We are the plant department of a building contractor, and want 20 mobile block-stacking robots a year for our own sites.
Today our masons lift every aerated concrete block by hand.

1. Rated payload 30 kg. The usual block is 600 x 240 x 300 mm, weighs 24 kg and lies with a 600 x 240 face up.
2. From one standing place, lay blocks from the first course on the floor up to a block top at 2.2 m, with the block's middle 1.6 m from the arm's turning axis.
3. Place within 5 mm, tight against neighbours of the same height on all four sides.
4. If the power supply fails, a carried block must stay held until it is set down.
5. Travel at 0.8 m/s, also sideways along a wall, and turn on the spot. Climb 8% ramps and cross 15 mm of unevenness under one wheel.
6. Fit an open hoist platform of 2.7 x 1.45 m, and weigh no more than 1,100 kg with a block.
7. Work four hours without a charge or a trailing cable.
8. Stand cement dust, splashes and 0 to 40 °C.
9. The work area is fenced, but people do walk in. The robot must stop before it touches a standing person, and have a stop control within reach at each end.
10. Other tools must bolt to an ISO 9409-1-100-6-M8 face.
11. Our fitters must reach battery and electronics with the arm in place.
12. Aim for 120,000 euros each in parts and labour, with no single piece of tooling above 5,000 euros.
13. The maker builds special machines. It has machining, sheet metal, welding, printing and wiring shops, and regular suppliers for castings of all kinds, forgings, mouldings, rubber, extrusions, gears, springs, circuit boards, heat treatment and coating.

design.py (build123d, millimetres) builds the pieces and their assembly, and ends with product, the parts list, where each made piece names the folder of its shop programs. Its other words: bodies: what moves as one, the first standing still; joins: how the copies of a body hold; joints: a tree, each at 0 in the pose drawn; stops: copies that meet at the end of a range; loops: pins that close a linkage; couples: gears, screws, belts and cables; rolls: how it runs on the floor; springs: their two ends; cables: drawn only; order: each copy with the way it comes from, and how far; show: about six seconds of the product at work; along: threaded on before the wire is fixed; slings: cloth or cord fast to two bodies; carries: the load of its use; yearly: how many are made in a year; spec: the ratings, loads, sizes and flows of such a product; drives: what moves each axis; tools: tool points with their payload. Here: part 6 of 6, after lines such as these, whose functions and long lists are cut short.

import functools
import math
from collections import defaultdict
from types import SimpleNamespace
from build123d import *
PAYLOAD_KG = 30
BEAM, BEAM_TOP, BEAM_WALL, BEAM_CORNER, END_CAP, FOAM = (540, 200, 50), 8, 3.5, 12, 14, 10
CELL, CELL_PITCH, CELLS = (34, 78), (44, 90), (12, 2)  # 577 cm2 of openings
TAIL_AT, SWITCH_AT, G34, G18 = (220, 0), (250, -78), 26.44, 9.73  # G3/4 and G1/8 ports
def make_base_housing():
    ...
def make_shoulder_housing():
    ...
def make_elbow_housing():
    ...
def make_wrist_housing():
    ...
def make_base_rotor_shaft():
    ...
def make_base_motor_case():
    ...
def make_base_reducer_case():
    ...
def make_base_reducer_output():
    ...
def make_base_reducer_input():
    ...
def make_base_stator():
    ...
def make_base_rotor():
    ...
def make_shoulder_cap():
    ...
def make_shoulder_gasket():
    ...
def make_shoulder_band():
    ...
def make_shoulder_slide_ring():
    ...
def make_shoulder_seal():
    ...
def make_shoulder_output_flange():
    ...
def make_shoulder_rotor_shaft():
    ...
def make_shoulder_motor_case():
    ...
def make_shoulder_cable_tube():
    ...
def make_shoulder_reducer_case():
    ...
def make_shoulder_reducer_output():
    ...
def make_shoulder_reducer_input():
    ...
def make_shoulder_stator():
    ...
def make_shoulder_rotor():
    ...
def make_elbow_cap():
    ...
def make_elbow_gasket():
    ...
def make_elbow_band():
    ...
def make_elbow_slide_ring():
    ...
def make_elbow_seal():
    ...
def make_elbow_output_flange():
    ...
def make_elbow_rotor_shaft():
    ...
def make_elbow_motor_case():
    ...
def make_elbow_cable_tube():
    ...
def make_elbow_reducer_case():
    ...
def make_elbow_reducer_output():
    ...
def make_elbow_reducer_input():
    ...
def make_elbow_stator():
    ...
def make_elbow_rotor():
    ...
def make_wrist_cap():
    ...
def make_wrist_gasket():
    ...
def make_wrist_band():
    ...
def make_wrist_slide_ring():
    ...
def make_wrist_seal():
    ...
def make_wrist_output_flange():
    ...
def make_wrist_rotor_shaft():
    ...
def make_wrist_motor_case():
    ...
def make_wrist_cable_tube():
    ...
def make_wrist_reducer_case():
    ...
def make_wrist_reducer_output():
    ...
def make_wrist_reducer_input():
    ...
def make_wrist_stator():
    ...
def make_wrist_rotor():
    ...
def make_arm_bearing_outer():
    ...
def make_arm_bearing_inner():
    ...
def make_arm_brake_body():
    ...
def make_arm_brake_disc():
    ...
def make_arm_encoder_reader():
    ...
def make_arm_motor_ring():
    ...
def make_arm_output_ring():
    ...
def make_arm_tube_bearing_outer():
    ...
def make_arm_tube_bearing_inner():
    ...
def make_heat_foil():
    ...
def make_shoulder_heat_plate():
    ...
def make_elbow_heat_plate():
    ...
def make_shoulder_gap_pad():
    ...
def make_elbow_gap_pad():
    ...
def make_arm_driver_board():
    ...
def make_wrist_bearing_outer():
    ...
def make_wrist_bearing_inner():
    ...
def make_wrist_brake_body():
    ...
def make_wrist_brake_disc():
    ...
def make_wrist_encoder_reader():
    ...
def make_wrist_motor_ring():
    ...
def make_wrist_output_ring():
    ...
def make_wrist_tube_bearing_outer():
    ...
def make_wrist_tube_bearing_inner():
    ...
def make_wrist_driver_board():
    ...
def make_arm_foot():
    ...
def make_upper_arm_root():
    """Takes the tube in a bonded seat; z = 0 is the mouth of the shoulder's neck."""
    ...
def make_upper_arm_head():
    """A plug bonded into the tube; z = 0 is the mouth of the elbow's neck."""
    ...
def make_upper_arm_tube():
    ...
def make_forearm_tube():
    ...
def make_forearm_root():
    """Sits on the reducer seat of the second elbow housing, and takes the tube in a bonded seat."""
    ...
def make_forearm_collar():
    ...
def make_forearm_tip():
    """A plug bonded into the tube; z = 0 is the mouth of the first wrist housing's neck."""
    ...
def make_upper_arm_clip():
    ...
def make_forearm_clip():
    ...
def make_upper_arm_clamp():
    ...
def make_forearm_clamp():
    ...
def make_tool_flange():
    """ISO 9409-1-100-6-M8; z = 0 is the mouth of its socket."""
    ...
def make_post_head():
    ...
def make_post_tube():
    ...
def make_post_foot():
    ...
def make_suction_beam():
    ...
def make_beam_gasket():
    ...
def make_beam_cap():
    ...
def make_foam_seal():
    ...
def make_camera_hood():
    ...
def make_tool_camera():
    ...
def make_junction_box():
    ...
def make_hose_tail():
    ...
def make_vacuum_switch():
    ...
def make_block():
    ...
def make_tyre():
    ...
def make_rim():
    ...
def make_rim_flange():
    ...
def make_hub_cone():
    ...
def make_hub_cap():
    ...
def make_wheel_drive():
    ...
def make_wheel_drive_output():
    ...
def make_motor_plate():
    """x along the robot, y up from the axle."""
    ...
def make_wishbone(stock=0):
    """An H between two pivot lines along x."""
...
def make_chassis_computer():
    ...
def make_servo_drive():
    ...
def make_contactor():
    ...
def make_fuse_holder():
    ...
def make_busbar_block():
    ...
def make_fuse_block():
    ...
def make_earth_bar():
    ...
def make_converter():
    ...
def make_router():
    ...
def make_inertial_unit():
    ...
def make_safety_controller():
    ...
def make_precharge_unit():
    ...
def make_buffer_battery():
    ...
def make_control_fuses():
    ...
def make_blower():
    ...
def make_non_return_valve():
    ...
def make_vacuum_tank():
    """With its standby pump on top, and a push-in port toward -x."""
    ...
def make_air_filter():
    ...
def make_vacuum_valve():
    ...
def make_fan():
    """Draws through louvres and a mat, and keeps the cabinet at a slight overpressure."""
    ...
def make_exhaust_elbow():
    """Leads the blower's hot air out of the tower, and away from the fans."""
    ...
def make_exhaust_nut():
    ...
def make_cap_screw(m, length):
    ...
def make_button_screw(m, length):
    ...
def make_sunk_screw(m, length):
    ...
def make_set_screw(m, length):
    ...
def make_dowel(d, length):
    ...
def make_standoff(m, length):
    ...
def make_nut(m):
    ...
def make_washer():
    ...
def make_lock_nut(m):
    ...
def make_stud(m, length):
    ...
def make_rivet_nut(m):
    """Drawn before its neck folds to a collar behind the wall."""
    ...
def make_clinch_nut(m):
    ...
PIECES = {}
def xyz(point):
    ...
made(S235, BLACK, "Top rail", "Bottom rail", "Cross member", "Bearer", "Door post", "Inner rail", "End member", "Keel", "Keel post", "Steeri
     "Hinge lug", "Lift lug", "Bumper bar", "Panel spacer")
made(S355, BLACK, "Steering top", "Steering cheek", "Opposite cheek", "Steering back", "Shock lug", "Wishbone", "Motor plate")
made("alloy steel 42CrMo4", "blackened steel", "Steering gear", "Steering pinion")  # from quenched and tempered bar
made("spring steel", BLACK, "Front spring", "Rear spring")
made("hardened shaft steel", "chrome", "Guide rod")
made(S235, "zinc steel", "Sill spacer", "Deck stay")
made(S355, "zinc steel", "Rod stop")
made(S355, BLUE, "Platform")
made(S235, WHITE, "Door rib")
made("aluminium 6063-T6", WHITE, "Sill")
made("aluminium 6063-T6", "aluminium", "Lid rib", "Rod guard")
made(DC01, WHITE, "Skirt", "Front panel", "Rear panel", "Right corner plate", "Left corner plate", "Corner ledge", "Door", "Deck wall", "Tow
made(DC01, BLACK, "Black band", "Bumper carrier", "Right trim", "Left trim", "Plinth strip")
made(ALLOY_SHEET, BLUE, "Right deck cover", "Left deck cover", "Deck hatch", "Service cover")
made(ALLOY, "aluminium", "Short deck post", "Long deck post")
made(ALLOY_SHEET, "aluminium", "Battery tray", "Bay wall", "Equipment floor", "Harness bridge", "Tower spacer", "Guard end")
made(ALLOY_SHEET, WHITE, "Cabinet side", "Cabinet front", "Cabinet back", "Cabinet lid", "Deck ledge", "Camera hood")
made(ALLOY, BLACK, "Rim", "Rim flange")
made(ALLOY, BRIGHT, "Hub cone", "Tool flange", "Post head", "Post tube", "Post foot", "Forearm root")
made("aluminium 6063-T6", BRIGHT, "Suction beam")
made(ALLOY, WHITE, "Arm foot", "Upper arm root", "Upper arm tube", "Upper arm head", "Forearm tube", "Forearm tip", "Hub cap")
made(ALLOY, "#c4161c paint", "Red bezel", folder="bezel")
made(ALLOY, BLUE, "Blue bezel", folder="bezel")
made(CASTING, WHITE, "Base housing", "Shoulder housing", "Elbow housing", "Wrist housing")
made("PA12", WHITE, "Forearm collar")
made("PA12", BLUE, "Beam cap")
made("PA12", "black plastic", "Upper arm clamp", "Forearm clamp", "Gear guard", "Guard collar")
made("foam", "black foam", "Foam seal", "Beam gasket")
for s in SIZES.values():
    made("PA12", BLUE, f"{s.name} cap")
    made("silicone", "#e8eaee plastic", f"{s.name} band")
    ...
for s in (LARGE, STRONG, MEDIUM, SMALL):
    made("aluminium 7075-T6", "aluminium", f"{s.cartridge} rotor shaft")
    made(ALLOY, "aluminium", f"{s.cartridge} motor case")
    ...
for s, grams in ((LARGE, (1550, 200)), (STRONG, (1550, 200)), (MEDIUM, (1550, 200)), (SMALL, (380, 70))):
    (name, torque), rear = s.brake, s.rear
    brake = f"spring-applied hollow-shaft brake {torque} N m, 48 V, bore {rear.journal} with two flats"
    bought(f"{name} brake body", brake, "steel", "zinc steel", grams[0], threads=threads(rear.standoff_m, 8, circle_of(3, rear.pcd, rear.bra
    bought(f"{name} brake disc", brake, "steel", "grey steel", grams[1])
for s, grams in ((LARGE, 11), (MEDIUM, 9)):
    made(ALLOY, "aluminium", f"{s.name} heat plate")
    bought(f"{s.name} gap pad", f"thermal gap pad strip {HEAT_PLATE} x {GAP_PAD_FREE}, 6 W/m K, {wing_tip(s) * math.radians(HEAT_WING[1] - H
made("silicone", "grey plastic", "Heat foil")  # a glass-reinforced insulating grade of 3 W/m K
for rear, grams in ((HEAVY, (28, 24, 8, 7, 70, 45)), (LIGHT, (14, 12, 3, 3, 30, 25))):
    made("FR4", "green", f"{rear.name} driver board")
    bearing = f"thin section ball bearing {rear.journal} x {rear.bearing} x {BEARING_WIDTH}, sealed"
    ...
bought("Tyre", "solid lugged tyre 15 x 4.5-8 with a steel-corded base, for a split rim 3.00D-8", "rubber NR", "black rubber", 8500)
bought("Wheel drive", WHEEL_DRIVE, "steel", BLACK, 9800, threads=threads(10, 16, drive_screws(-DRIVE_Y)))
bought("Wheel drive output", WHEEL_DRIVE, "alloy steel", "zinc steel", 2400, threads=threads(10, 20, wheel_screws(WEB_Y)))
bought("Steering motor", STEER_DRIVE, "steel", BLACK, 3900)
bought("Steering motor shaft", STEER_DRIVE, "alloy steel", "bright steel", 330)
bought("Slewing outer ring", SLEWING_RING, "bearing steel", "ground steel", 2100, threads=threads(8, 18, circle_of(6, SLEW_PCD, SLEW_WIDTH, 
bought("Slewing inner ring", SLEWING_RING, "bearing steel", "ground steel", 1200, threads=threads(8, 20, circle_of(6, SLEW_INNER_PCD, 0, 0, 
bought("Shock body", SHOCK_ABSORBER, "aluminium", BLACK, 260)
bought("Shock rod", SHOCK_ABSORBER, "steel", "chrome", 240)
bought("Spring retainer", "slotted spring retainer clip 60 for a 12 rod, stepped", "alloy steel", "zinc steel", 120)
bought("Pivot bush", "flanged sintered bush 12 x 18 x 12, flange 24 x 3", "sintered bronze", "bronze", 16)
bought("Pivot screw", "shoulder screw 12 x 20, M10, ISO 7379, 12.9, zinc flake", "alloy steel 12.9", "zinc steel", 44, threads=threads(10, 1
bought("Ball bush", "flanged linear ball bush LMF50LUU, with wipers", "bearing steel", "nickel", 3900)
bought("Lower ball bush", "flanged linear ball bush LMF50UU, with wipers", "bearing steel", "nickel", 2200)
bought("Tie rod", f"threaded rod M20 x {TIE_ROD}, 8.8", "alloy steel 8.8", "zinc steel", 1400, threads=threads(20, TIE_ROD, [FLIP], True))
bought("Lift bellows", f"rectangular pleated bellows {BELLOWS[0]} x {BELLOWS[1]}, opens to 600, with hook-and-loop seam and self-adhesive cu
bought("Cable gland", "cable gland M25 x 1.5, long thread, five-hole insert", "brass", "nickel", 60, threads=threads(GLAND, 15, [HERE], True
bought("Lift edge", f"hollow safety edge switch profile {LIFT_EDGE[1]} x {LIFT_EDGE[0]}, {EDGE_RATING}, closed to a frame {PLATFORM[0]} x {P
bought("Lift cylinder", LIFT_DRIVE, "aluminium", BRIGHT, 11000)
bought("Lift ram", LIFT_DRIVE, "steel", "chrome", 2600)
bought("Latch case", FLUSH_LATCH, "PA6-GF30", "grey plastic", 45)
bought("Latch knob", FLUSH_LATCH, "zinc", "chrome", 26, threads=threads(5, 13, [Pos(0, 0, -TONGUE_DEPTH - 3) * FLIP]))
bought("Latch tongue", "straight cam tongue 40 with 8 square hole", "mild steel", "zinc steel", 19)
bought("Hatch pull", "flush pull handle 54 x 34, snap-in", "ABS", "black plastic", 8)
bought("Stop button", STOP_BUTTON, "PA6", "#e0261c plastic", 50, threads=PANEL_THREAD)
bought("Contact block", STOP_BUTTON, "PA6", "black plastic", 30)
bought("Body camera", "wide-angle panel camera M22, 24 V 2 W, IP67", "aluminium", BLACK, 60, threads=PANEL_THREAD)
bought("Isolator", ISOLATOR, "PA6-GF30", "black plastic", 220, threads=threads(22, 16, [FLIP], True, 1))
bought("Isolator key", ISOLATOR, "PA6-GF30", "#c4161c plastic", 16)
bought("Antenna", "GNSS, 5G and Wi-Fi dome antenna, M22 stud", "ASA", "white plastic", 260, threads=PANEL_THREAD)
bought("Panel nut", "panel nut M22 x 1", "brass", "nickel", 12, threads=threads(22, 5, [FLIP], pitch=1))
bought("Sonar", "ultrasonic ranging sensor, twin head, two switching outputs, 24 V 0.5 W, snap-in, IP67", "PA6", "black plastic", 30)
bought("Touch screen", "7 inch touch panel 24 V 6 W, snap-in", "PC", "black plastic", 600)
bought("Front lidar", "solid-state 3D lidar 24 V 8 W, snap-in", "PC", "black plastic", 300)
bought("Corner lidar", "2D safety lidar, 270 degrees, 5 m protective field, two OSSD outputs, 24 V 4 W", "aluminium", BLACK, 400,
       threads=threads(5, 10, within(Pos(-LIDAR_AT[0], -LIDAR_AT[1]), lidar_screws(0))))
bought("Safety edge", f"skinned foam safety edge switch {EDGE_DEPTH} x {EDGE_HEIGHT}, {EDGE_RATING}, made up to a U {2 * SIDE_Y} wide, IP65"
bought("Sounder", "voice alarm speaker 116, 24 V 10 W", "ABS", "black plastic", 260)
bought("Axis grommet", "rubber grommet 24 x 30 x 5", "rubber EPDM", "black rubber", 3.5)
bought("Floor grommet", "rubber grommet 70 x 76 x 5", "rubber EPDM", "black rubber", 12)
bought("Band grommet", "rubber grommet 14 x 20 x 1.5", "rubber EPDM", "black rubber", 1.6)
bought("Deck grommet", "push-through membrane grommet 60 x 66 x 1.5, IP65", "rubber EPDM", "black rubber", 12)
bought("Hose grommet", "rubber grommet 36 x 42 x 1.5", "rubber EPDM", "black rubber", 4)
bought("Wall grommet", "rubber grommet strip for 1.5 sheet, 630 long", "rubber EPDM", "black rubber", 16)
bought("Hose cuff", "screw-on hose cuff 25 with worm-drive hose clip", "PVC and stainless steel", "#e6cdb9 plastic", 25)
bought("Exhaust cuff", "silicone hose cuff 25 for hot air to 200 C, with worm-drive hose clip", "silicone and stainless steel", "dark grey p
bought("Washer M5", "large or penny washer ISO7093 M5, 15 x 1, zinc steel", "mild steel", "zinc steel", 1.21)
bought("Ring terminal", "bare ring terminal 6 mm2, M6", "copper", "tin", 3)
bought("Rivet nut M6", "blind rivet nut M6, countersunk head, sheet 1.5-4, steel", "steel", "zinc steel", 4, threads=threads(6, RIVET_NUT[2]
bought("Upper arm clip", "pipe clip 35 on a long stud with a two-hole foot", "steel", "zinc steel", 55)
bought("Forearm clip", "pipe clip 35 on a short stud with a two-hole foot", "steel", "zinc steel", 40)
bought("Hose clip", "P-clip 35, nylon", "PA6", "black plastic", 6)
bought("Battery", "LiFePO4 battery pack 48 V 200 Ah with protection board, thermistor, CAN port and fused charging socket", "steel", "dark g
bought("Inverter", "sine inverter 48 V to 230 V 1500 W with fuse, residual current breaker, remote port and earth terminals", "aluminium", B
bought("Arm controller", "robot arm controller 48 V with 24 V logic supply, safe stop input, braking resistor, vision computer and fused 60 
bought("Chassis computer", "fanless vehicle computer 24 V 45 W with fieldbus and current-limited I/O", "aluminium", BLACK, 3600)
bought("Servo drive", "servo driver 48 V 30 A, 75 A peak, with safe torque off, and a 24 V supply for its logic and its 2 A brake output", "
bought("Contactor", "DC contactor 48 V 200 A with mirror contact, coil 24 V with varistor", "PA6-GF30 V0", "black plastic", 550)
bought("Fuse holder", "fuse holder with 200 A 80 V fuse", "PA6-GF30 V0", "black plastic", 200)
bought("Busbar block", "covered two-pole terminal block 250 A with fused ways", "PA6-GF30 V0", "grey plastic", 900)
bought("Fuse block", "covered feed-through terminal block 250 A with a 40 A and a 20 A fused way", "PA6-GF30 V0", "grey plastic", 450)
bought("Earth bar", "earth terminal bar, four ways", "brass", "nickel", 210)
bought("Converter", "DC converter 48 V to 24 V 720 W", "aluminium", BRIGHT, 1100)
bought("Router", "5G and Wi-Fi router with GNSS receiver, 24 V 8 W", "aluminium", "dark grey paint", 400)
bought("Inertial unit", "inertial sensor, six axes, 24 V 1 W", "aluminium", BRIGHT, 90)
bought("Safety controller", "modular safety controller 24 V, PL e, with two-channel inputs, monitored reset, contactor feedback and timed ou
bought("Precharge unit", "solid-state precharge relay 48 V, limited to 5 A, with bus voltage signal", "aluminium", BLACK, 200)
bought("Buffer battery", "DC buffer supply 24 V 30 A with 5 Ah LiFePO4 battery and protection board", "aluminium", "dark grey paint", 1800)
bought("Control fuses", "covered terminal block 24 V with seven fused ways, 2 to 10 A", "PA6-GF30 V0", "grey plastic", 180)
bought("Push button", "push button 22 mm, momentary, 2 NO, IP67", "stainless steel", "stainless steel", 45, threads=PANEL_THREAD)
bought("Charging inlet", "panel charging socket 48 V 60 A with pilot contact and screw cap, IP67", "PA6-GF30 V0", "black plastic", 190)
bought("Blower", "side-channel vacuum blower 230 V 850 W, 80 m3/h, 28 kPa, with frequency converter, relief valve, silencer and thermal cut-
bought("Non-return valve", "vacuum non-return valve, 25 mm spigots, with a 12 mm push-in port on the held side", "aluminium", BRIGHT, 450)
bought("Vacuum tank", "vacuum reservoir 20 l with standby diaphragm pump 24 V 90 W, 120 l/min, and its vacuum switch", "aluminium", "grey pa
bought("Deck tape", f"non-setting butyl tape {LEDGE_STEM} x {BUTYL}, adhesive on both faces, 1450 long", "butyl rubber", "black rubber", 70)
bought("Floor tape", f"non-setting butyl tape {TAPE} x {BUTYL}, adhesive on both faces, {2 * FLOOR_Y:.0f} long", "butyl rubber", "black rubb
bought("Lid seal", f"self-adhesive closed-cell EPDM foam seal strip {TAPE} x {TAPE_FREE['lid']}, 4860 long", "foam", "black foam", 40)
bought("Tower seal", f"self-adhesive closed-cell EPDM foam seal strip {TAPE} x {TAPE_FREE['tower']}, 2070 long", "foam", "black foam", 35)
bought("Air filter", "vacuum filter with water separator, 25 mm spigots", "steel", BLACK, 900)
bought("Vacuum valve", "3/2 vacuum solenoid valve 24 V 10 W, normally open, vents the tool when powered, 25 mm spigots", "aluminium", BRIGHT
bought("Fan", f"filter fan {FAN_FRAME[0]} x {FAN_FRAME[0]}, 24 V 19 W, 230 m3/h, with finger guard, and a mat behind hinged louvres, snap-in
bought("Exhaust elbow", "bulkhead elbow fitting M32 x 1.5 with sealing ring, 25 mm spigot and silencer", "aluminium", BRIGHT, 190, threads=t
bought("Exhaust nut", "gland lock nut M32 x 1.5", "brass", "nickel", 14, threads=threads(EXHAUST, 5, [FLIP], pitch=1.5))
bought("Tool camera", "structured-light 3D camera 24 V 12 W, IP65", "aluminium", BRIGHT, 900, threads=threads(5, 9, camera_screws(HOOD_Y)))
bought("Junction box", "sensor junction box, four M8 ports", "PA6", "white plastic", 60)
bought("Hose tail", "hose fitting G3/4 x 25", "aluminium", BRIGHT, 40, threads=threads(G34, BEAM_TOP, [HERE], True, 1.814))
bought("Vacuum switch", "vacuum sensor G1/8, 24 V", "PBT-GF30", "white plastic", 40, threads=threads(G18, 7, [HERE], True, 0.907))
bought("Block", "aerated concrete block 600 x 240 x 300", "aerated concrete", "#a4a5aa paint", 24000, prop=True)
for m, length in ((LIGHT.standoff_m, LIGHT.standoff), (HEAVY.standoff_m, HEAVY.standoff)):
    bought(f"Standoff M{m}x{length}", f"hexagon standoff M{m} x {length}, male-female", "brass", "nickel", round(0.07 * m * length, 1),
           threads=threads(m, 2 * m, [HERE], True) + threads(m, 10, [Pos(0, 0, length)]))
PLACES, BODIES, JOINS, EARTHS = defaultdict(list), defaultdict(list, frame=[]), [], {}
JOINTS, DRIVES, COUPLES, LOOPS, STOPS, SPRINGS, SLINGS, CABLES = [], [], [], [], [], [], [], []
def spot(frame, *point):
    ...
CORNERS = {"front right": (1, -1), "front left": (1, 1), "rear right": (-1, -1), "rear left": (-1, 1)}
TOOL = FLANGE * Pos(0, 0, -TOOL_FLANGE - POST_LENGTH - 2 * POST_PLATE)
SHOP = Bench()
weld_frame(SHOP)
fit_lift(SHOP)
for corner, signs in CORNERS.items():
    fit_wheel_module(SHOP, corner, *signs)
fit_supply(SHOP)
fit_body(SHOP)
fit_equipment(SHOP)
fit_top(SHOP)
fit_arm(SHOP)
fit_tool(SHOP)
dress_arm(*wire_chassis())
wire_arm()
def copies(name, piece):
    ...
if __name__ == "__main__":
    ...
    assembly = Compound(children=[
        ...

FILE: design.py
        *copies("Cable gland", make_cable_gland()),  # Cable gland
        *copies("Lift edge", make_lift_edge()),  # Lift edge
        *copies("Rod stop", make_rod_stop()),  # Rod stop
        *copies("Rod guard", make_rod_guard()),  # Rod guard
        *copies("Guard end", make_guard_end()),  # Guard end
        *copies("Guard collar", make_guard_collar()),  # Guard collar
        *copies("Steering top", make_steering_top()),  # Steering top
        *copies("Shock lug", make_shock_lug()),  # Shock lug
        *copies("Steering cheek", make_steering_cheek()),  # Steering cheek
        *copies("Opposite cheek", make_opposite_cheek()),  # Opposite cheek
        *copies("Steering back", make_steering_back()),  # Steering back
        *copies("Gear guard", make_gear_guard()),  # Gear guard
        *copies("Steering gear", make_steering_gear()),  # Steering gear
        *copies("Slewing outer ring", make_slewing_outer_ring()),  # Slewing outer ring
        *copies("Slewing inner ring", make_slewing_inner_ring()),  # Slewing inner ring
        *copies("Wishbone", make_wishbone()),  # Wishbone
        *copies("Pivot bush", make_pivot_bush()),  # Pivot bush
        *copies("Pivot screw", make_pivot_screw()),  # Pivot screw
        *copies("Shock body", make_shock_body()),  # Shock body
        *copies("Shock rod", make_shock_rod()),  # Shock rod
        *copies("Front spring", make_front_spring()),  # Front spring
        *copies("Spring retainer", make_spring_retainer()),  # Spring retainer
        *copies("Motor plate", make_motor_plate()),  # Motor plate
        *copies("Wheel drive", make_wheel_drive()),  # Wheel drive
        *copies("Wheel drive output", make_wheel_drive_output()),  # Wheel drive output
        *copies("Rim", make_rim()),  # Rim
        *copies("Rim flange", make_rim_flange()),  # Rim flange
        *copies("Tyre", make_tyre()),  # Tyre
        *copies("Hub cone", make_hub_cone()),  # Hub cone
        *copies("Hub cap", make_hub_cap()),  # Hub cap
        *copies("Steering motor", make_steering_motor()),  # Steering motor
        *copies("Steering motor shaft", make_steering_motor_shaft()),  # Steering motor shaft
        *copies("Steering pinion", make_steering_pinion()),  # Steering pinion
        *copies("Rear spring", make_rear_spring()),  # Rear spring
        *copies("Battery", make_battery()),  # Battery
        *copies("Inverter", make_inverter()),  # Inverter
        *copies("Door", make_door()),  # Door
        *copies("Door rib", make_door_rib()),  # Door rib
        *copies("Latch case", make_latch_case()),  # Latch case
        *copies("Latch knob", make_latch_knob()),  # Latch knob
        *copies("Latch tongue", make_latch_tongue()),  # Latch tongue
        *copies("Skirt", make_skirt()),  # Skirt
        *copies("Sonar", make_sonar()),  # Sonar
        *copies("Black band", make_black_band()),  # Black band
        *copies("Bumper carrier", make_bumper_carrier()),  # Bumper carrier
        *copies("Bumper bar", make_bumper_bar()),  # Bumper bar
        *copies("Band grommet", make_band_grommet()),  # Band grommet
        *copies("Safety edge", make_safety_edge()),  # Safety edge
        *copies("Corner lidar", make_corner_lidar()),  # Corner lidar
        *copies("Blue bezel", make_bezel()),  # Blue bezel
        *copies("Body camera", make_body_camera()),  # Body camera
        *copies("Panel nut", make_panel_nut()),  # Panel nut
        *copies("Red bezel", make_bezel()),  # Red bezel
        *copies("Stop button", make_stop_button()),  # Stop button
        *copies("Contact block", make_contact_block()),  # Contact block
        *copies("Front panel", make_front_panel()),  # Front panel
        *copies("Corner ledge", make_corner_ledge()),  # Corner ledge
        *copies("Right corner plate", make_right_corner_plate()),  # Right corner plate
        *copies("Left corner plate", make_left_corner_plate()),  # Left corner plate
        *copies("Plinth strip", make_plinth_strip()),  # Plinth strip
        *copies("Right trim", make_right_trim()),  # Right trim
        *copies("Left trim", make_left_trim()),  # Left trim
        *copies("Panel spacer", make_panel_spacer()),  # Panel spacer
        *copies("Rear panel", make_rear_panel()),  # Rear panel
        *copies("Sounder", make_sounder()),  # Sounder
        *copies("Equipment floor", make_equipment_floor()),  # Equipment floor
        *copies("Long deck post", make_long_deck_post()),  # Long deck post
        *copies("Floor grommet", make_floor_grommet()),  # Floor grommet
        *copies("Axis grommet", make_axis_grommet()),  # Axis grommet
        *copies("Arm controller", make_arm_controller()),  # Arm controller
        *copies("Chassis computer", make_chassis_computer()),  # Chassis computer
        *copies("Servo drive", make_servo_drive()),  # Servo drive
        *copies("Contactor", make_contactor()),  # Contactor
        *copies("Fuse holder", make_fuse_holder()),  # Fuse holder
        *copies("Busbar block", make_busbar_block()),  # Busbar block
        *copies("Fuse block", make_fuse_block()),  # Fuse block
        *copies("Earth bar", make_earth_bar()),  # Earth bar
        *copies("Converter", make_converter()),  # Converter
        *copies("Router", make_router()),  # Router
        *copies("Inertial unit", make_inertial_unit()),  # Inertial unit
        *copies("Safety controller", make_safety_controller()),  # Safety controller
        *copies("Precharge unit", make_precharge_unit()),  # Precharge unit
        *copies("Buffer battery", make_buffer_battery()),  # Buffer battery
        *copies("Control fuses", make_control_fuses()),  # Control fuses
        *copies("Blower", make_blower()),  # Blower
        *copies("Non-return valve", make_non_return_valve()),  # Non-return valve
        *copies("Vacuum tank", make_vacuum_tank()),  # Vacuum tank
        *copies("Air filter", make_air_filter()),  # Air filter
        *copies("Vacuum valve", make_vacuum_valve()),  # Vacuum valve
        *copies("Hose cuff", make_hose_cuff()),  # Hose cuff
        *copies("Exhaust cuff", make_exhaust_cuff()),  # Exhaust cuff
        *copies("Harness bridge", make_harness_bridge()),  # Harness bridge
        *copies("Fan", make_fan()),  # Fan
        *copies("Tower front", make_tower_front()),  # Tower front
        *copies("Tower back", make_tower_back()),  # Tower back
        *copies("Tower side", make_tower_side()),  # Tower side
        *copies("Touch screen", make_touch_screen()),  # Touch screen
        *copies("Antenna", make_antenna()),  # Antenna
        *copies("Isolator", make_isolator()),  # Isolator
        *copies("Isolator key", make_isolator_key()),  # Isolator key
        *copies("Push button", make_push_button()),  # Push button
        *copies("Charging inlet", make_charging_inlet()),  # Charging inlet
        *copies("Tower seal", make_tower_seal()),  # Tower seal
        *copies("Tower spacer", make_tower_spacer()),  # Tower spacer
        *copies("Exhaust elbow", make_exhaust_elbow()),  # Exhaust elbow
        *copies("Exhaust nut", make_exhaust_nut()),  # Exhaust nut
        *copies("Cabinet front", make_cabinet_front()),  # Cabinet front
        *copies("Cabinet side", make_cabinet_side()),  # Cabinet side
        *copies("Cabinet back", make_cabinet_back()),  # Cabinet back
        *copies("Wall grommet", make_wall_grommet()),  # Wall grommet
        *copies("Hose grommet", make_hose_grommet()),  # Hose grommet
        *copies("Hose clip", make_hose_clip()),  # Hose clip
        *copies("Sill", make_sill()),  # Sill
        *copies("Sill spacer", make_sill_spacer()),  # Sill spacer
        *copies("Cabinet lid", make_cabinet_lid()),  # Cabinet lid
        *copies("Lid rib", make_lid_rib()),  # Lid rib
        *copies("Lid seal", make_lid_seal()),  # Lid seal
        *copies("Deck wall", make_deck_wall()),  # Deck wall
        *copies("Front lidar", make_front_lidar()),  # Front lidar
        *copies("Deck stay", make_deck_stay()),  # Deck stay
        *copies("Right deck cover", make_right_deck_cover()),  # Right deck cover
        *copies("Left deck cover", make_left_deck_cover()),  # Left deck cover
        *copies("Deck hatch", make_deck_hatch()),  # Deck hatch
        *copies("Service cover", make_service_cover()),  # Service cover
        *copies("Deck ledge", make_deck_ledge()),  # Deck ledge
        *copies("Deck tape", make_deck_tape()),  # Deck tape
        *copies("Floor tape", make_floor_tape()),  # Floor tape
        *copies("Hatch pull", make_hatch_pull()),  # Hatch pull
        *copies("Deck grommet", make_deck_grommet()),  # Deck grommet
        *copies("Arm foot", make_arm_foot()),  # Arm foot
        *copies("Base reducer case", make_base_reducer_case()),  # Base reducer case
        *copies("Base reducer output", make_base_reducer_output()),  # Base reducer output
        *copies("Base reducer input", make_base_reducer_input()),  # Base reducer input
        *copies("Base rotor shaft", make_base_rotor_shaft()),  # Base rotor shaft
        *copies("Base rotor", make_base_rotor()),  # Base rotor
        *copies("Base motor case", make_base_motor_case()),  # Base motor case
        *copies("Base stator", make_base_stator()),  # Base stator
        *copies("Shoulder reducer case", make_shoulder_reducer_case()),  # Shoulder reducer case
        *copies("Shoulder reducer output", make_shoulder_reducer_output()),  # Shoulder reducer output
        *copies("Shoulder reducer input", make_shoulder_reducer_input()),  # Shoulder reducer input
        *copies("Shoulder rotor shaft", make_shoulder_rotor_shaft()),  # Shoulder rotor shaft
        *copies("Arm tube bearing outer", make_arm_tube_bearing_outer()),  # Arm tube bearing outer
        *copies("Arm tube bearing inner", make_arm_tube_bearing_inner()),  # Arm tube bearing inner
        *copies("Shoulder rotor", make_shoulder_rotor()),  # Shoulder rotor
        *copies("Shoulder motor case", make_shoulder_motor_case()),  # Shoulder motor case
        *copies("Arm bearing outer", make_arm_bearing_outer()),  # Arm bearing outer
        *copies("Arm bearing inner", make_arm_bearing_inner()),  # Arm bearing inner
        *copies("Shoulder stator", make_shoulder_stator()),  # Shoulder stator
        *copies("Arm brake body", make_arm_brake_body()),  # Arm brake body
        *copies("Arm brake disc", make_arm_brake_disc()),  # Arm brake disc
        *copies("Arm motor ring", make_arm_motor_ring()),  # Arm motor ring
        *copies("Base housing", make_base_housing()),  # Base housing
        *copies("Shoulder brake body", make_arm_brake_body()),  # Shoulder brake body
        *copies("Shoulder brake disc", make_arm_brake_disc()),  # Shoulder brake disc
        *copies("Shoulder output flange", make_shoulder_output_flange()),  # Shoulder output flange
        *copies("Shoulder cable tube", make_shoulder_cable_tube()),  # Shoulder cable tube
        *copies("Arm output ring", make_arm_output_ring()),  # Arm output ring
        *copies("Arm encoder reader", make_arm_encoder_reader()),  # Arm encoder reader
        *copies("Arm driver board", make_arm_driver_board()),  # Arm driver board
        *copies("Shoulder heat plate", make_shoulder_heat_plate()),  # Shoulder heat plate
        *copies("Shoulder gap pad", make_shoulder_gap_pad()),  # Shoulder gap pad
        *copies("Heat foil", make_heat_foil()),  # Heat foil
        *copies("Shoulder slide ring", make_shoulder_slide_ring()),  # Shoulder slide ring
        *copies("Shoulder seal", make_shoulder_seal()),  # Shoulder seal
        *copies("Shoulder band", make_shoulder_band()),  # Shoulder band
        *copies("Shoulder housing", make_shoulder_housing()),  # Shoulder housing
        *copies("Upper arm root", make_upper_arm_root()),  # Upper arm root
        *copies("Upper arm tube", make_upper_arm_tube()),  # Upper arm tube
        *copies("Upper arm head", make_upper_arm_head()),  # Upper arm head
        *copies("Elbow reducer case", make_elbow_reducer_case()),  # Elbow reducer case
        *copies("Elbow reducer output", make_elbow_reducer_output()),  # Elbow reducer output
        *copies("Elbow reducer input", make_elbow_reducer_input()),  # Elbow reducer input
        *copies("Elbow rotor shaft", make_elbow_rotor_shaft()),  # Elbow rotor shaft
        *copies("Elbow rotor", make_elbow_rotor()),  # Elbow rotor
        *copies("Elbow motor case", make_elbow_motor_case()),  # Elbow motor case
        *copies("Elbow stator", make_elbow_stator()),  # Elbow stator
        *copies("Elbow housing", make_elbow_housing()),  # Elbow housing
        *copies("Elbow output flange", make_elbow_output_flange()),  # Elbow output flange
        *copies("Elbow cable tube", make_elbow_cable_tube()),  # Elbow cable tube
        *copies("Elbow brake body", make_arm_brake_body()),  # Elbow brake body
        *copies("Elbow brake disc", make_arm_brake_disc()),  # Elbow brake disc
        *copies("Elbow heat plate", make_elbow_heat_plate()),  # Elbow heat plate
        *copies("Elbow gap pad", make_elbow_gap_pad()),  # Elbow gap pad
        *copies("Elbow band", make_elbow_band()),  # Elbow band
        *copies("Upper arm clamp", make_upper_arm_clamp()),  # Upper arm clamp
        *copies("Upper arm clip", make_upper_arm_clip()),  # Upper arm clip
        *copies("Forearm root", make_forearm_root()),  # Forearm root
        *copies("Forearm tube", make_forearm_tube()),  # Forearm tube
        *copies("Forearm tip", make_forearm_tip()),  # Forearm tip
        *copies("Forearm collar", make_forearm_collar()),  # Forearm collar
        *copies("Forearm clamp", make_forearm_clamp()),  # Forearm clamp
        *copies("Forearm clip", make_forearm_clip()),  # Forearm clip
        *copies("Elbow slide ring", make_elbow_slide_ring()),  # Elbow slide ring
        *copies("Elbow seal", make_elbow_seal()),  # Elbow seal
        *copies("Wrist reducer case", make_wrist_reducer_case()),  # Wrist reducer case
        *copies("Wrist reducer output", make_wrist_reducer_output()),  # Wrist reducer output
        *copies("Wrist reducer input", make_wrist_reducer_input()),  # Wrist reducer input
        *copies("Wrist rotor shaft", make_wrist_rotor_shaft()),  # Wrist rotor shaft
        *copies("Wrist tube bearing outer", make_wrist_tube_bearing_outer()),  # Wrist tube bearing outer
        *copies("Wrist tube bearing inner", make_wrist_tube_bearing_inner()),  # Wrist tube bearing inner
        *copies("Wrist rotor", make_wrist_rotor()),  # Wrist rotor
        *copies("Wrist motor case", make_wrist_motor_case()),  # Wrist motor case
        *copies("Wrist bearing outer", make_wrist_bearing_outer()),  # Wrist bearing outer
        *copies("Wrist bearing inner", make_wrist_bearing_inner()),  # Wrist bearing inner
        *copies("Wrist stator", make_wrist_stator()),  # Wrist stator
        *copies("Wrist brake body", make_wrist_brake_body()),  # Wrist brake body
        *copies("Wrist brake disc", make_wrist_brake_disc()),  # Wrist brake disc
        *copies("Wrist motor ring", make_wrist_motor_ring()),  # Wrist motor ring
        *copies("Wrist housing", make_wrist_housing()),  # Wrist housing
        *copies("Wrist output flange", make_wrist_output_flange()),  # Wrist output flange
        *copies("Wrist cable tube", make_wrist_cable_tube()),  # Wrist cable tube
        *copies("Wrist output ring", make_wrist_output_ring()),  # Wrist output ring
        *copies("Wrist encoder reader", make_wrist_encoder_reader()),  # Wrist encoder reader
        *copies("Wrist driver board", make_wrist_driver_board()),  # Wrist driver board
        *copies("Wrist band", make_wrist_band()),  # Wrist band
        *copies("Wrist slide ring", make_wrist_slide_ring()),  # Wrist slide ring
        *copies("Wrist seal", make_wrist_seal()),  # Wrist seal
        *copies("Tool flange", make_tool_flange()),  # Tool flange
        *copies("Shoulder gasket", make_shoulder_gasket()),  # Shoulder gasket
        *copies("Shoulder cap", make_shoulder_cap()),  # Shoulder cap
        *copies("Elbow gasket", make_elbow_gasket()),  # Elbow gasket
        *copies("Elbow cap", make_elbow_cap()),  # Elbow cap
        *copies("Wrist gasket", make_wrist_gasket()),  # Wrist gasket
        *copies("Wrist cap", make_wrist_cap()),  # Wrist cap
        *copies("Post foot", make_post_foot()),  # Post foot
        *copies("Post tube", make_post_tube()),  # Post tube
        *copies("Post head", make_post_head()),  # Post head
        *copies("Junction box", make_junction_box()),  # Junction box
        *copies("Suction beam", make_suction_beam()),  # Suction beam
        *copies("Beam gasket", make_beam_gasket()),  # Beam gasket
        *copies("Beam cap", make_beam_cap()),  # Beam cap
        *copies("Foam seal", make_foam_seal()),  # Foam seal
        *copies("Hose tail", make_hose_tail()),  # Hose tail
        *copies("Vacuum switch", make_vacuum_switch()),  # Vacuum switch
        *copies("Camera hood", make_camera_hood()),  # Camera hood
        *copies("Tool camera", make_tool_camera()),  # Tool camera
        *copies("Block", make_block()),  # Block
        *copies("Button screw M5x8", make_button_screw(5, 8)),  # Button screw M5x8
        *copies("Button screw M5x10", make_button_screw(5, 10)),  # Button screw M5x10
        *copies("Button screw M5x16", make_button_screw(5, 16)),  # Button screw M5x16
        *copies("Button screw M6x16", make_button_screw(6, 16)),  # Button screw M6x16
        *copies("Cap screw M3x8", make_cap_screw(3, 8)),  # Cap screw M3x8
        *copies("Cap screw M3x12", make_cap_screw(3, 12)),  # Cap screw M3x12
        *copies("Cap screw M3x25", make_cap_screw(3, 25)),  # Cap screw M3x25
        *copies("Cap screw M4x12", make_cap_screw(4, 12)),  # Cap screw M4x12
        *copies("Cap screw M4x16", make_cap_screw(4, 16)),  # Cap screw M4x16
        *copies("Cap screw M4x20", make_cap_screw(4, 20)),  # Cap screw M4x20
        *copies("Cap screw M5x8", make_cap_screw(5, 8)),  # Cap screw M5x8
        *copies("Cap screw M5x12", make_cap_screw(5, 12)),  # Cap screw M5x12
        *copies("Cap screw M5x20", make_cap_screw(5, 20)),  # Cap screw M5x20
        *copies("Cap screw M5x25", make_cap_screw(5, 25)),  # Cap screw M5x25
        *copies("Cap screw M5x35", make_cap_screw(5, 35)),  # Cap screw M5x35
        *copies("Cap screw M6x16", make_cap_screw(6, 16)),  # Cap screw M6x16
        *copies("Cap screw M6x20", make_cap_screw(6, 20)),  # Cap screw M6x20
        *copies("Cap screw M6x25", make_cap_screw(6, 25)),  # Cap screw M6x25
        *copies("Cap screw M6x30", make_cap_screw(6, 30)),  # Cap screw M6x30
        *copies("Cap screw M6x40", make_cap_screw(6, 40)),  # Cap screw M6x40
        *copies("Cap screw M6x90", make_cap_screw(6, 90)),  # Cap screw M6x90
        *copies("Cap screw M8x20", make_cap_screw(8, 20)),  # Cap screw M8x20
        *copies("Cap screw M8x25", make_cap_screw(8, 25)),  # Cap screw M8x25
        *copies("Cap screw M8x35", make_cap_screw(8, 35)),  # Cap screw M8x35
        *copies("Cap screw M8x40", make_cap_screw(8, 40)),  # Cap screw M8x40
        *copies("Cap screw M8x60", make_cap_screw(8, 60)),  # Cap screw M8x60
        *copies("Cap screw M10x30", make_cap_screw(10, 30)),  # Cap screw M10x30
        *copies("Cap screw M10x35", make_cap_screw(10, 35)),  # Cap screw M10x35
        *copies("Cap screw M10x60", make_cap_screw(10, 60)),  # Cap screw M10x60
        *copies("Cap screw M10x65", make_cap_screw(10, 65)),  # Cap screw M10x65
        *copies("Cap screw M12x30", make_cap_screw(12, 30)),  # Cap screw M12x30
        *copies("Cap screw M12x35", make_cap_screw(12, 35)),  # Cap screw M12x35
        *copies("Cap screw M16x80", make_cap_screw(16, 80)),  # Cap screw M16x80
        *copies("Clinch nut M5", make_clinch_nut(5)),  # Clinch nut M5
        *copies("Dowel 5x14", make_dowel(5, 14)),  # Dowel 5x14
        *copies("Dowel 8x10", make_dowel(8, 10)),  # Dowel 8x10
        *copies("Dowel 8x12", make_dowel(8, 12)),  # Dowel 8x12
        *copies("Dowel 8x20", make_dowel(8, 20)),  # Dowel 8x20
        *copies("Dowel 8x24", make_dowel(8, 24)),  # Dowel 8x24
        *copies("Lock nut M10", make_lock_nut(10)),  # Lock nut M10
        *copies("Lock nut M16", make_lock_nut(16)),  # Lock nut M16
        *copies("Nut M4", make_nut(4)),  # Nut M4
        *copies("Nut M5", make_nut(5)),  # Nut M5
        *copies("Nut M6", make_nut(6)),  # Nut M6
        *copies("Nut M20", make_nut(20)),  # Nut M20
        *copies("Rivet nut M6", make_rivet_nut(6)),  # Rivet nut M6
        *copies("Set screw M3x6", make_set_screw(3, 6)),  # Set screw M3x6
        *copies("Set screw M5x6", make_set_screw(5, 6)),  # Set screw M5x6

        *copies("Standoff M3x18", make_standoff(3, 18)),  # Standoff M3x18
        *copies("Standoff M4x20", make_standoff(4, 20)),  # Standoff M4x20
        *copies("Stud M4x10", make_stud(4, 10)),  # Stud M4x10
        *copies("Stud M6x10", make_stud(6, 10)),  # Stud M6x10
        *copies("Sunk screw M5x16", make_sunk_screw(5, 16)),  # Sunk screw M5x16
        *copies("Sunk screw M8x25", make_sunk_screw(8, 25)),  # Sunk screw M8x25
        *copies("Sunk screw M10x30", make_sunk_screw(10, 30)),  # Sunk screw M10x30
        *copies("Washer M5", make_washer()),  # Washer M5
    ])

STEER = [f"{corner} steering" for corner in CORNERS]
product = {
    "name": "Mobile block-stacking robot",
    "yearly": 20,
    "pieces": PIECES,
    "bodies": dict(BODIES),
    "joins": JOINS,
    "joints": JOINTS,
    "loops": LOOPS,
    "stops": STOPS,
    "couples": COUPLES,
    "springs": SPRINGS,
    "slings": SLINGS,
    "drives": DRIVES,
    "tools": [{"on": "Suction beam-1", "at": xyz(spot(TOOL, 0, 0, -BEAM[2] - FOAM)), "payload_kg": PAYLOAD_KG}],
    "rolls": {"along": [1, 0, 0], "wheels": [[f"{corner} wheel", f"Tyre-{k + 1}"] for k, corner in enumerate(CORNERS)]},
    # Rails; battery, 200 A fuse, isolator and fuse block lie ahead of all three. The inlet on the tower charges the battery at 60 A through a red and a black core
    #   48 V drives, 200 A: two contactors in series, busbar block, arm controller (50 mm2 cores, red and black). The first closes without load; the precharge unit
    #   bridges the second and fills the drives' 15 mF at 5 A in 0.15 s; then the second closes
    #   24 V control, 30 A, of which 21 are drawn at most: the fuse block's 20 A way, converter, buffer battery, seven fuses. It stays on in a stop, and for 20 minutes without the battery
    #     10 A, 1.5 mm2 from servo drive to servo drive: their logic (36 W), 4 wheel brakes (60 W), 4 steering brakes (28 W), the lift's brake (10 W), 4 lock-outs (40 W): 7.3 A
    #     6 A each, 1 mm2: chassis computer with its loads (4 A); arm controller with camera and vacuum switch (3 A); standby pump (3.8 A)
    #     4 A: safety controller with contactors, corner lidars and sonars (1.2 A); 2 A each: both fans (0.8 A)
    #   230 V, 6.5 A: the fuse block's 40 A way, inverter, blower (three cores); the contactors don't cut it. The computer starts and stops the blower through
    #   its frequency converter, on a 3 s ramp within 6 A
    #   earth, 6 mm2: inverter to frame and on to both doors; inverter to earth bar and on to tower, cabinet and lid
    # Loads; but for the main cores, the arm's cores and the earth leads, a cable holds all the leads of its unit
    #   4 wheel drives (21 A, 63 A peak), 4 steering motors (10 A), lift motor (19 A): a servo drive each; one orange hybrid cable holds phases, brake and encoder
    #   4 shock lock-outs: a grey lead from each wheel drive's 24 V brake terminals, so that the suspension is locked whenever the wheels are braked and the arm may work
    #   J1 (45 A, 68 A peak), J2 (46 A, 68 A peak), J3 (40 A, 60 A peak): arm driver boards, two 4 mm2 wires and two Mini-Fit Sr contacts to a phase (80 A)
    #   J4 to J6 (10 A, 15 A peak): wrist driver boards, two 0.75 mm2 wires and two VH contacts to a phase (20 A); each board has a lead to its brake and encoder
    #   the arm's 48 V, return and RS-485 pair run from board to board through the hollow shafts: to the elbow two 6 mm2 cores and two Mini-Fit Sr contacts to a pole
    #   (80 A) behind the controller's 60 A fuse; beyond it two 1.5 mm2 cores and two XT30 (30 A) behind the elbow board's 30 A fuse. The controller keeps the sums below these
    #   4 body cameras, 3D lidar, inertial unit, router, screen, sounder, 2 button lamps, vacuum valve, blower, inverter, battery: a port each of the chassis computer
    #   tool camera, vacuum switch: junction box, and two black leads along the hose to the arm controller
    # Stops: all are inputs of the safety controller (grey leads), which has the drives ramp down and takes their torque off after 0.6 s
    #   emergency stop, latched: 4 buttons, 4 bumper edges and the lift edge, two channels each (the buttons on the end faces are also lit from here). It also opens both contactors, whose mirror contacts are read.
    #   The reset button clears the latch while its operator stands in the lidars' field; the protective stop then holds the robot until he has left
    #   protective stop, not latched: the OSSD pairs of both corner lidars, and the 8 sonars, 200 and 263 above the ground, for what lies under their beam.
    #   When all have been clear for 3 s, in which the sounder warns, the robot goes on by itself. The inlet's pilot contact bars travel while a plug is in
    #   each lidar looks along one end and one flank; they guard 1.0 m round the moving robot (it stops in 0.5 m from 1 m/s), and 4.5 m about the working arm
    #   a field is muted only straight ahead or astern, under 0.04 m/s; an edge then trips within 5 and the robot runs on 12 at most, so that the stop buttons
    #   on the end faces, 21 behind the edge's front, stay clear. The lift runs on 30 at most, of the 40 that its edge gives
    #   while the release button is held, the precharge unit alone feeds the rail, and frees the brakes that are chosen on the screen
    # Cooling: the blower exhausts outside. Both fans blow 320 m3/h through their mats into the cabinet, and it leaves by the tower's open foot; 1100 W would warm it by 9 K
    # Vacuum: if the blower stops, the non-return valve shuts, tank and hose (27 l) hold while the standby pump starts, the sounder warns, and the block is set down
    # With this tool's hose on, the stacking program keeps to J1 -150 to 90, J2 -90 to 30, J6 -90 to 90, and the tool within 15 degrees of plumb; the ranges are the bare arm's
    "cables": CABLES,
    "order": SHOP.steps,
    "show": [
        {"move": {"lift": 200, "J2": 8, "J3": 12, "J4": 20}, "seconds": 1},
        {"move": {"roll": -500}, "seconds": 0.8},
        {"move": {**dict.fromkeys(STEER, 60), "J1": -110, "J5": 10, "J6": 20}, "seconds": 1.5},
        {"move": {"lift": 0, "J2": -40, "J3": 15, "J4": -25, "J5": 0}, "seconds": 1.2},
        {"move": {**dict.fromkeys(STEER, 0), "J2": 0, "J3": 0, "J4": 0}, "seconds": 1},
        {"move": {"roll": 0, "J1": 0, "J6": 0}, "seconds": 1.3},
    ],
    "carries": [{"on": ["Suction beam-1"], "newtons": 10 * PAYLOAD_KG}],
    "spec": {
        "grams": 810000 + 24000,
        "volts": 48,
        "flows": [{"of": "air", "bar": 0.28, "in": xyz(spot(TOOL, CELL_PITCH[0] / 2, CELL_PITCH[1] / 2, 1 - BEAM[2])), "out": xyz(spot(TOOL, *TAIL_AT, 33)), "bore": 3}],  # below the air outside, and from one cell to the hose only
        "mates": [["Tool flange-1", "PCD 100"]],
    },
}
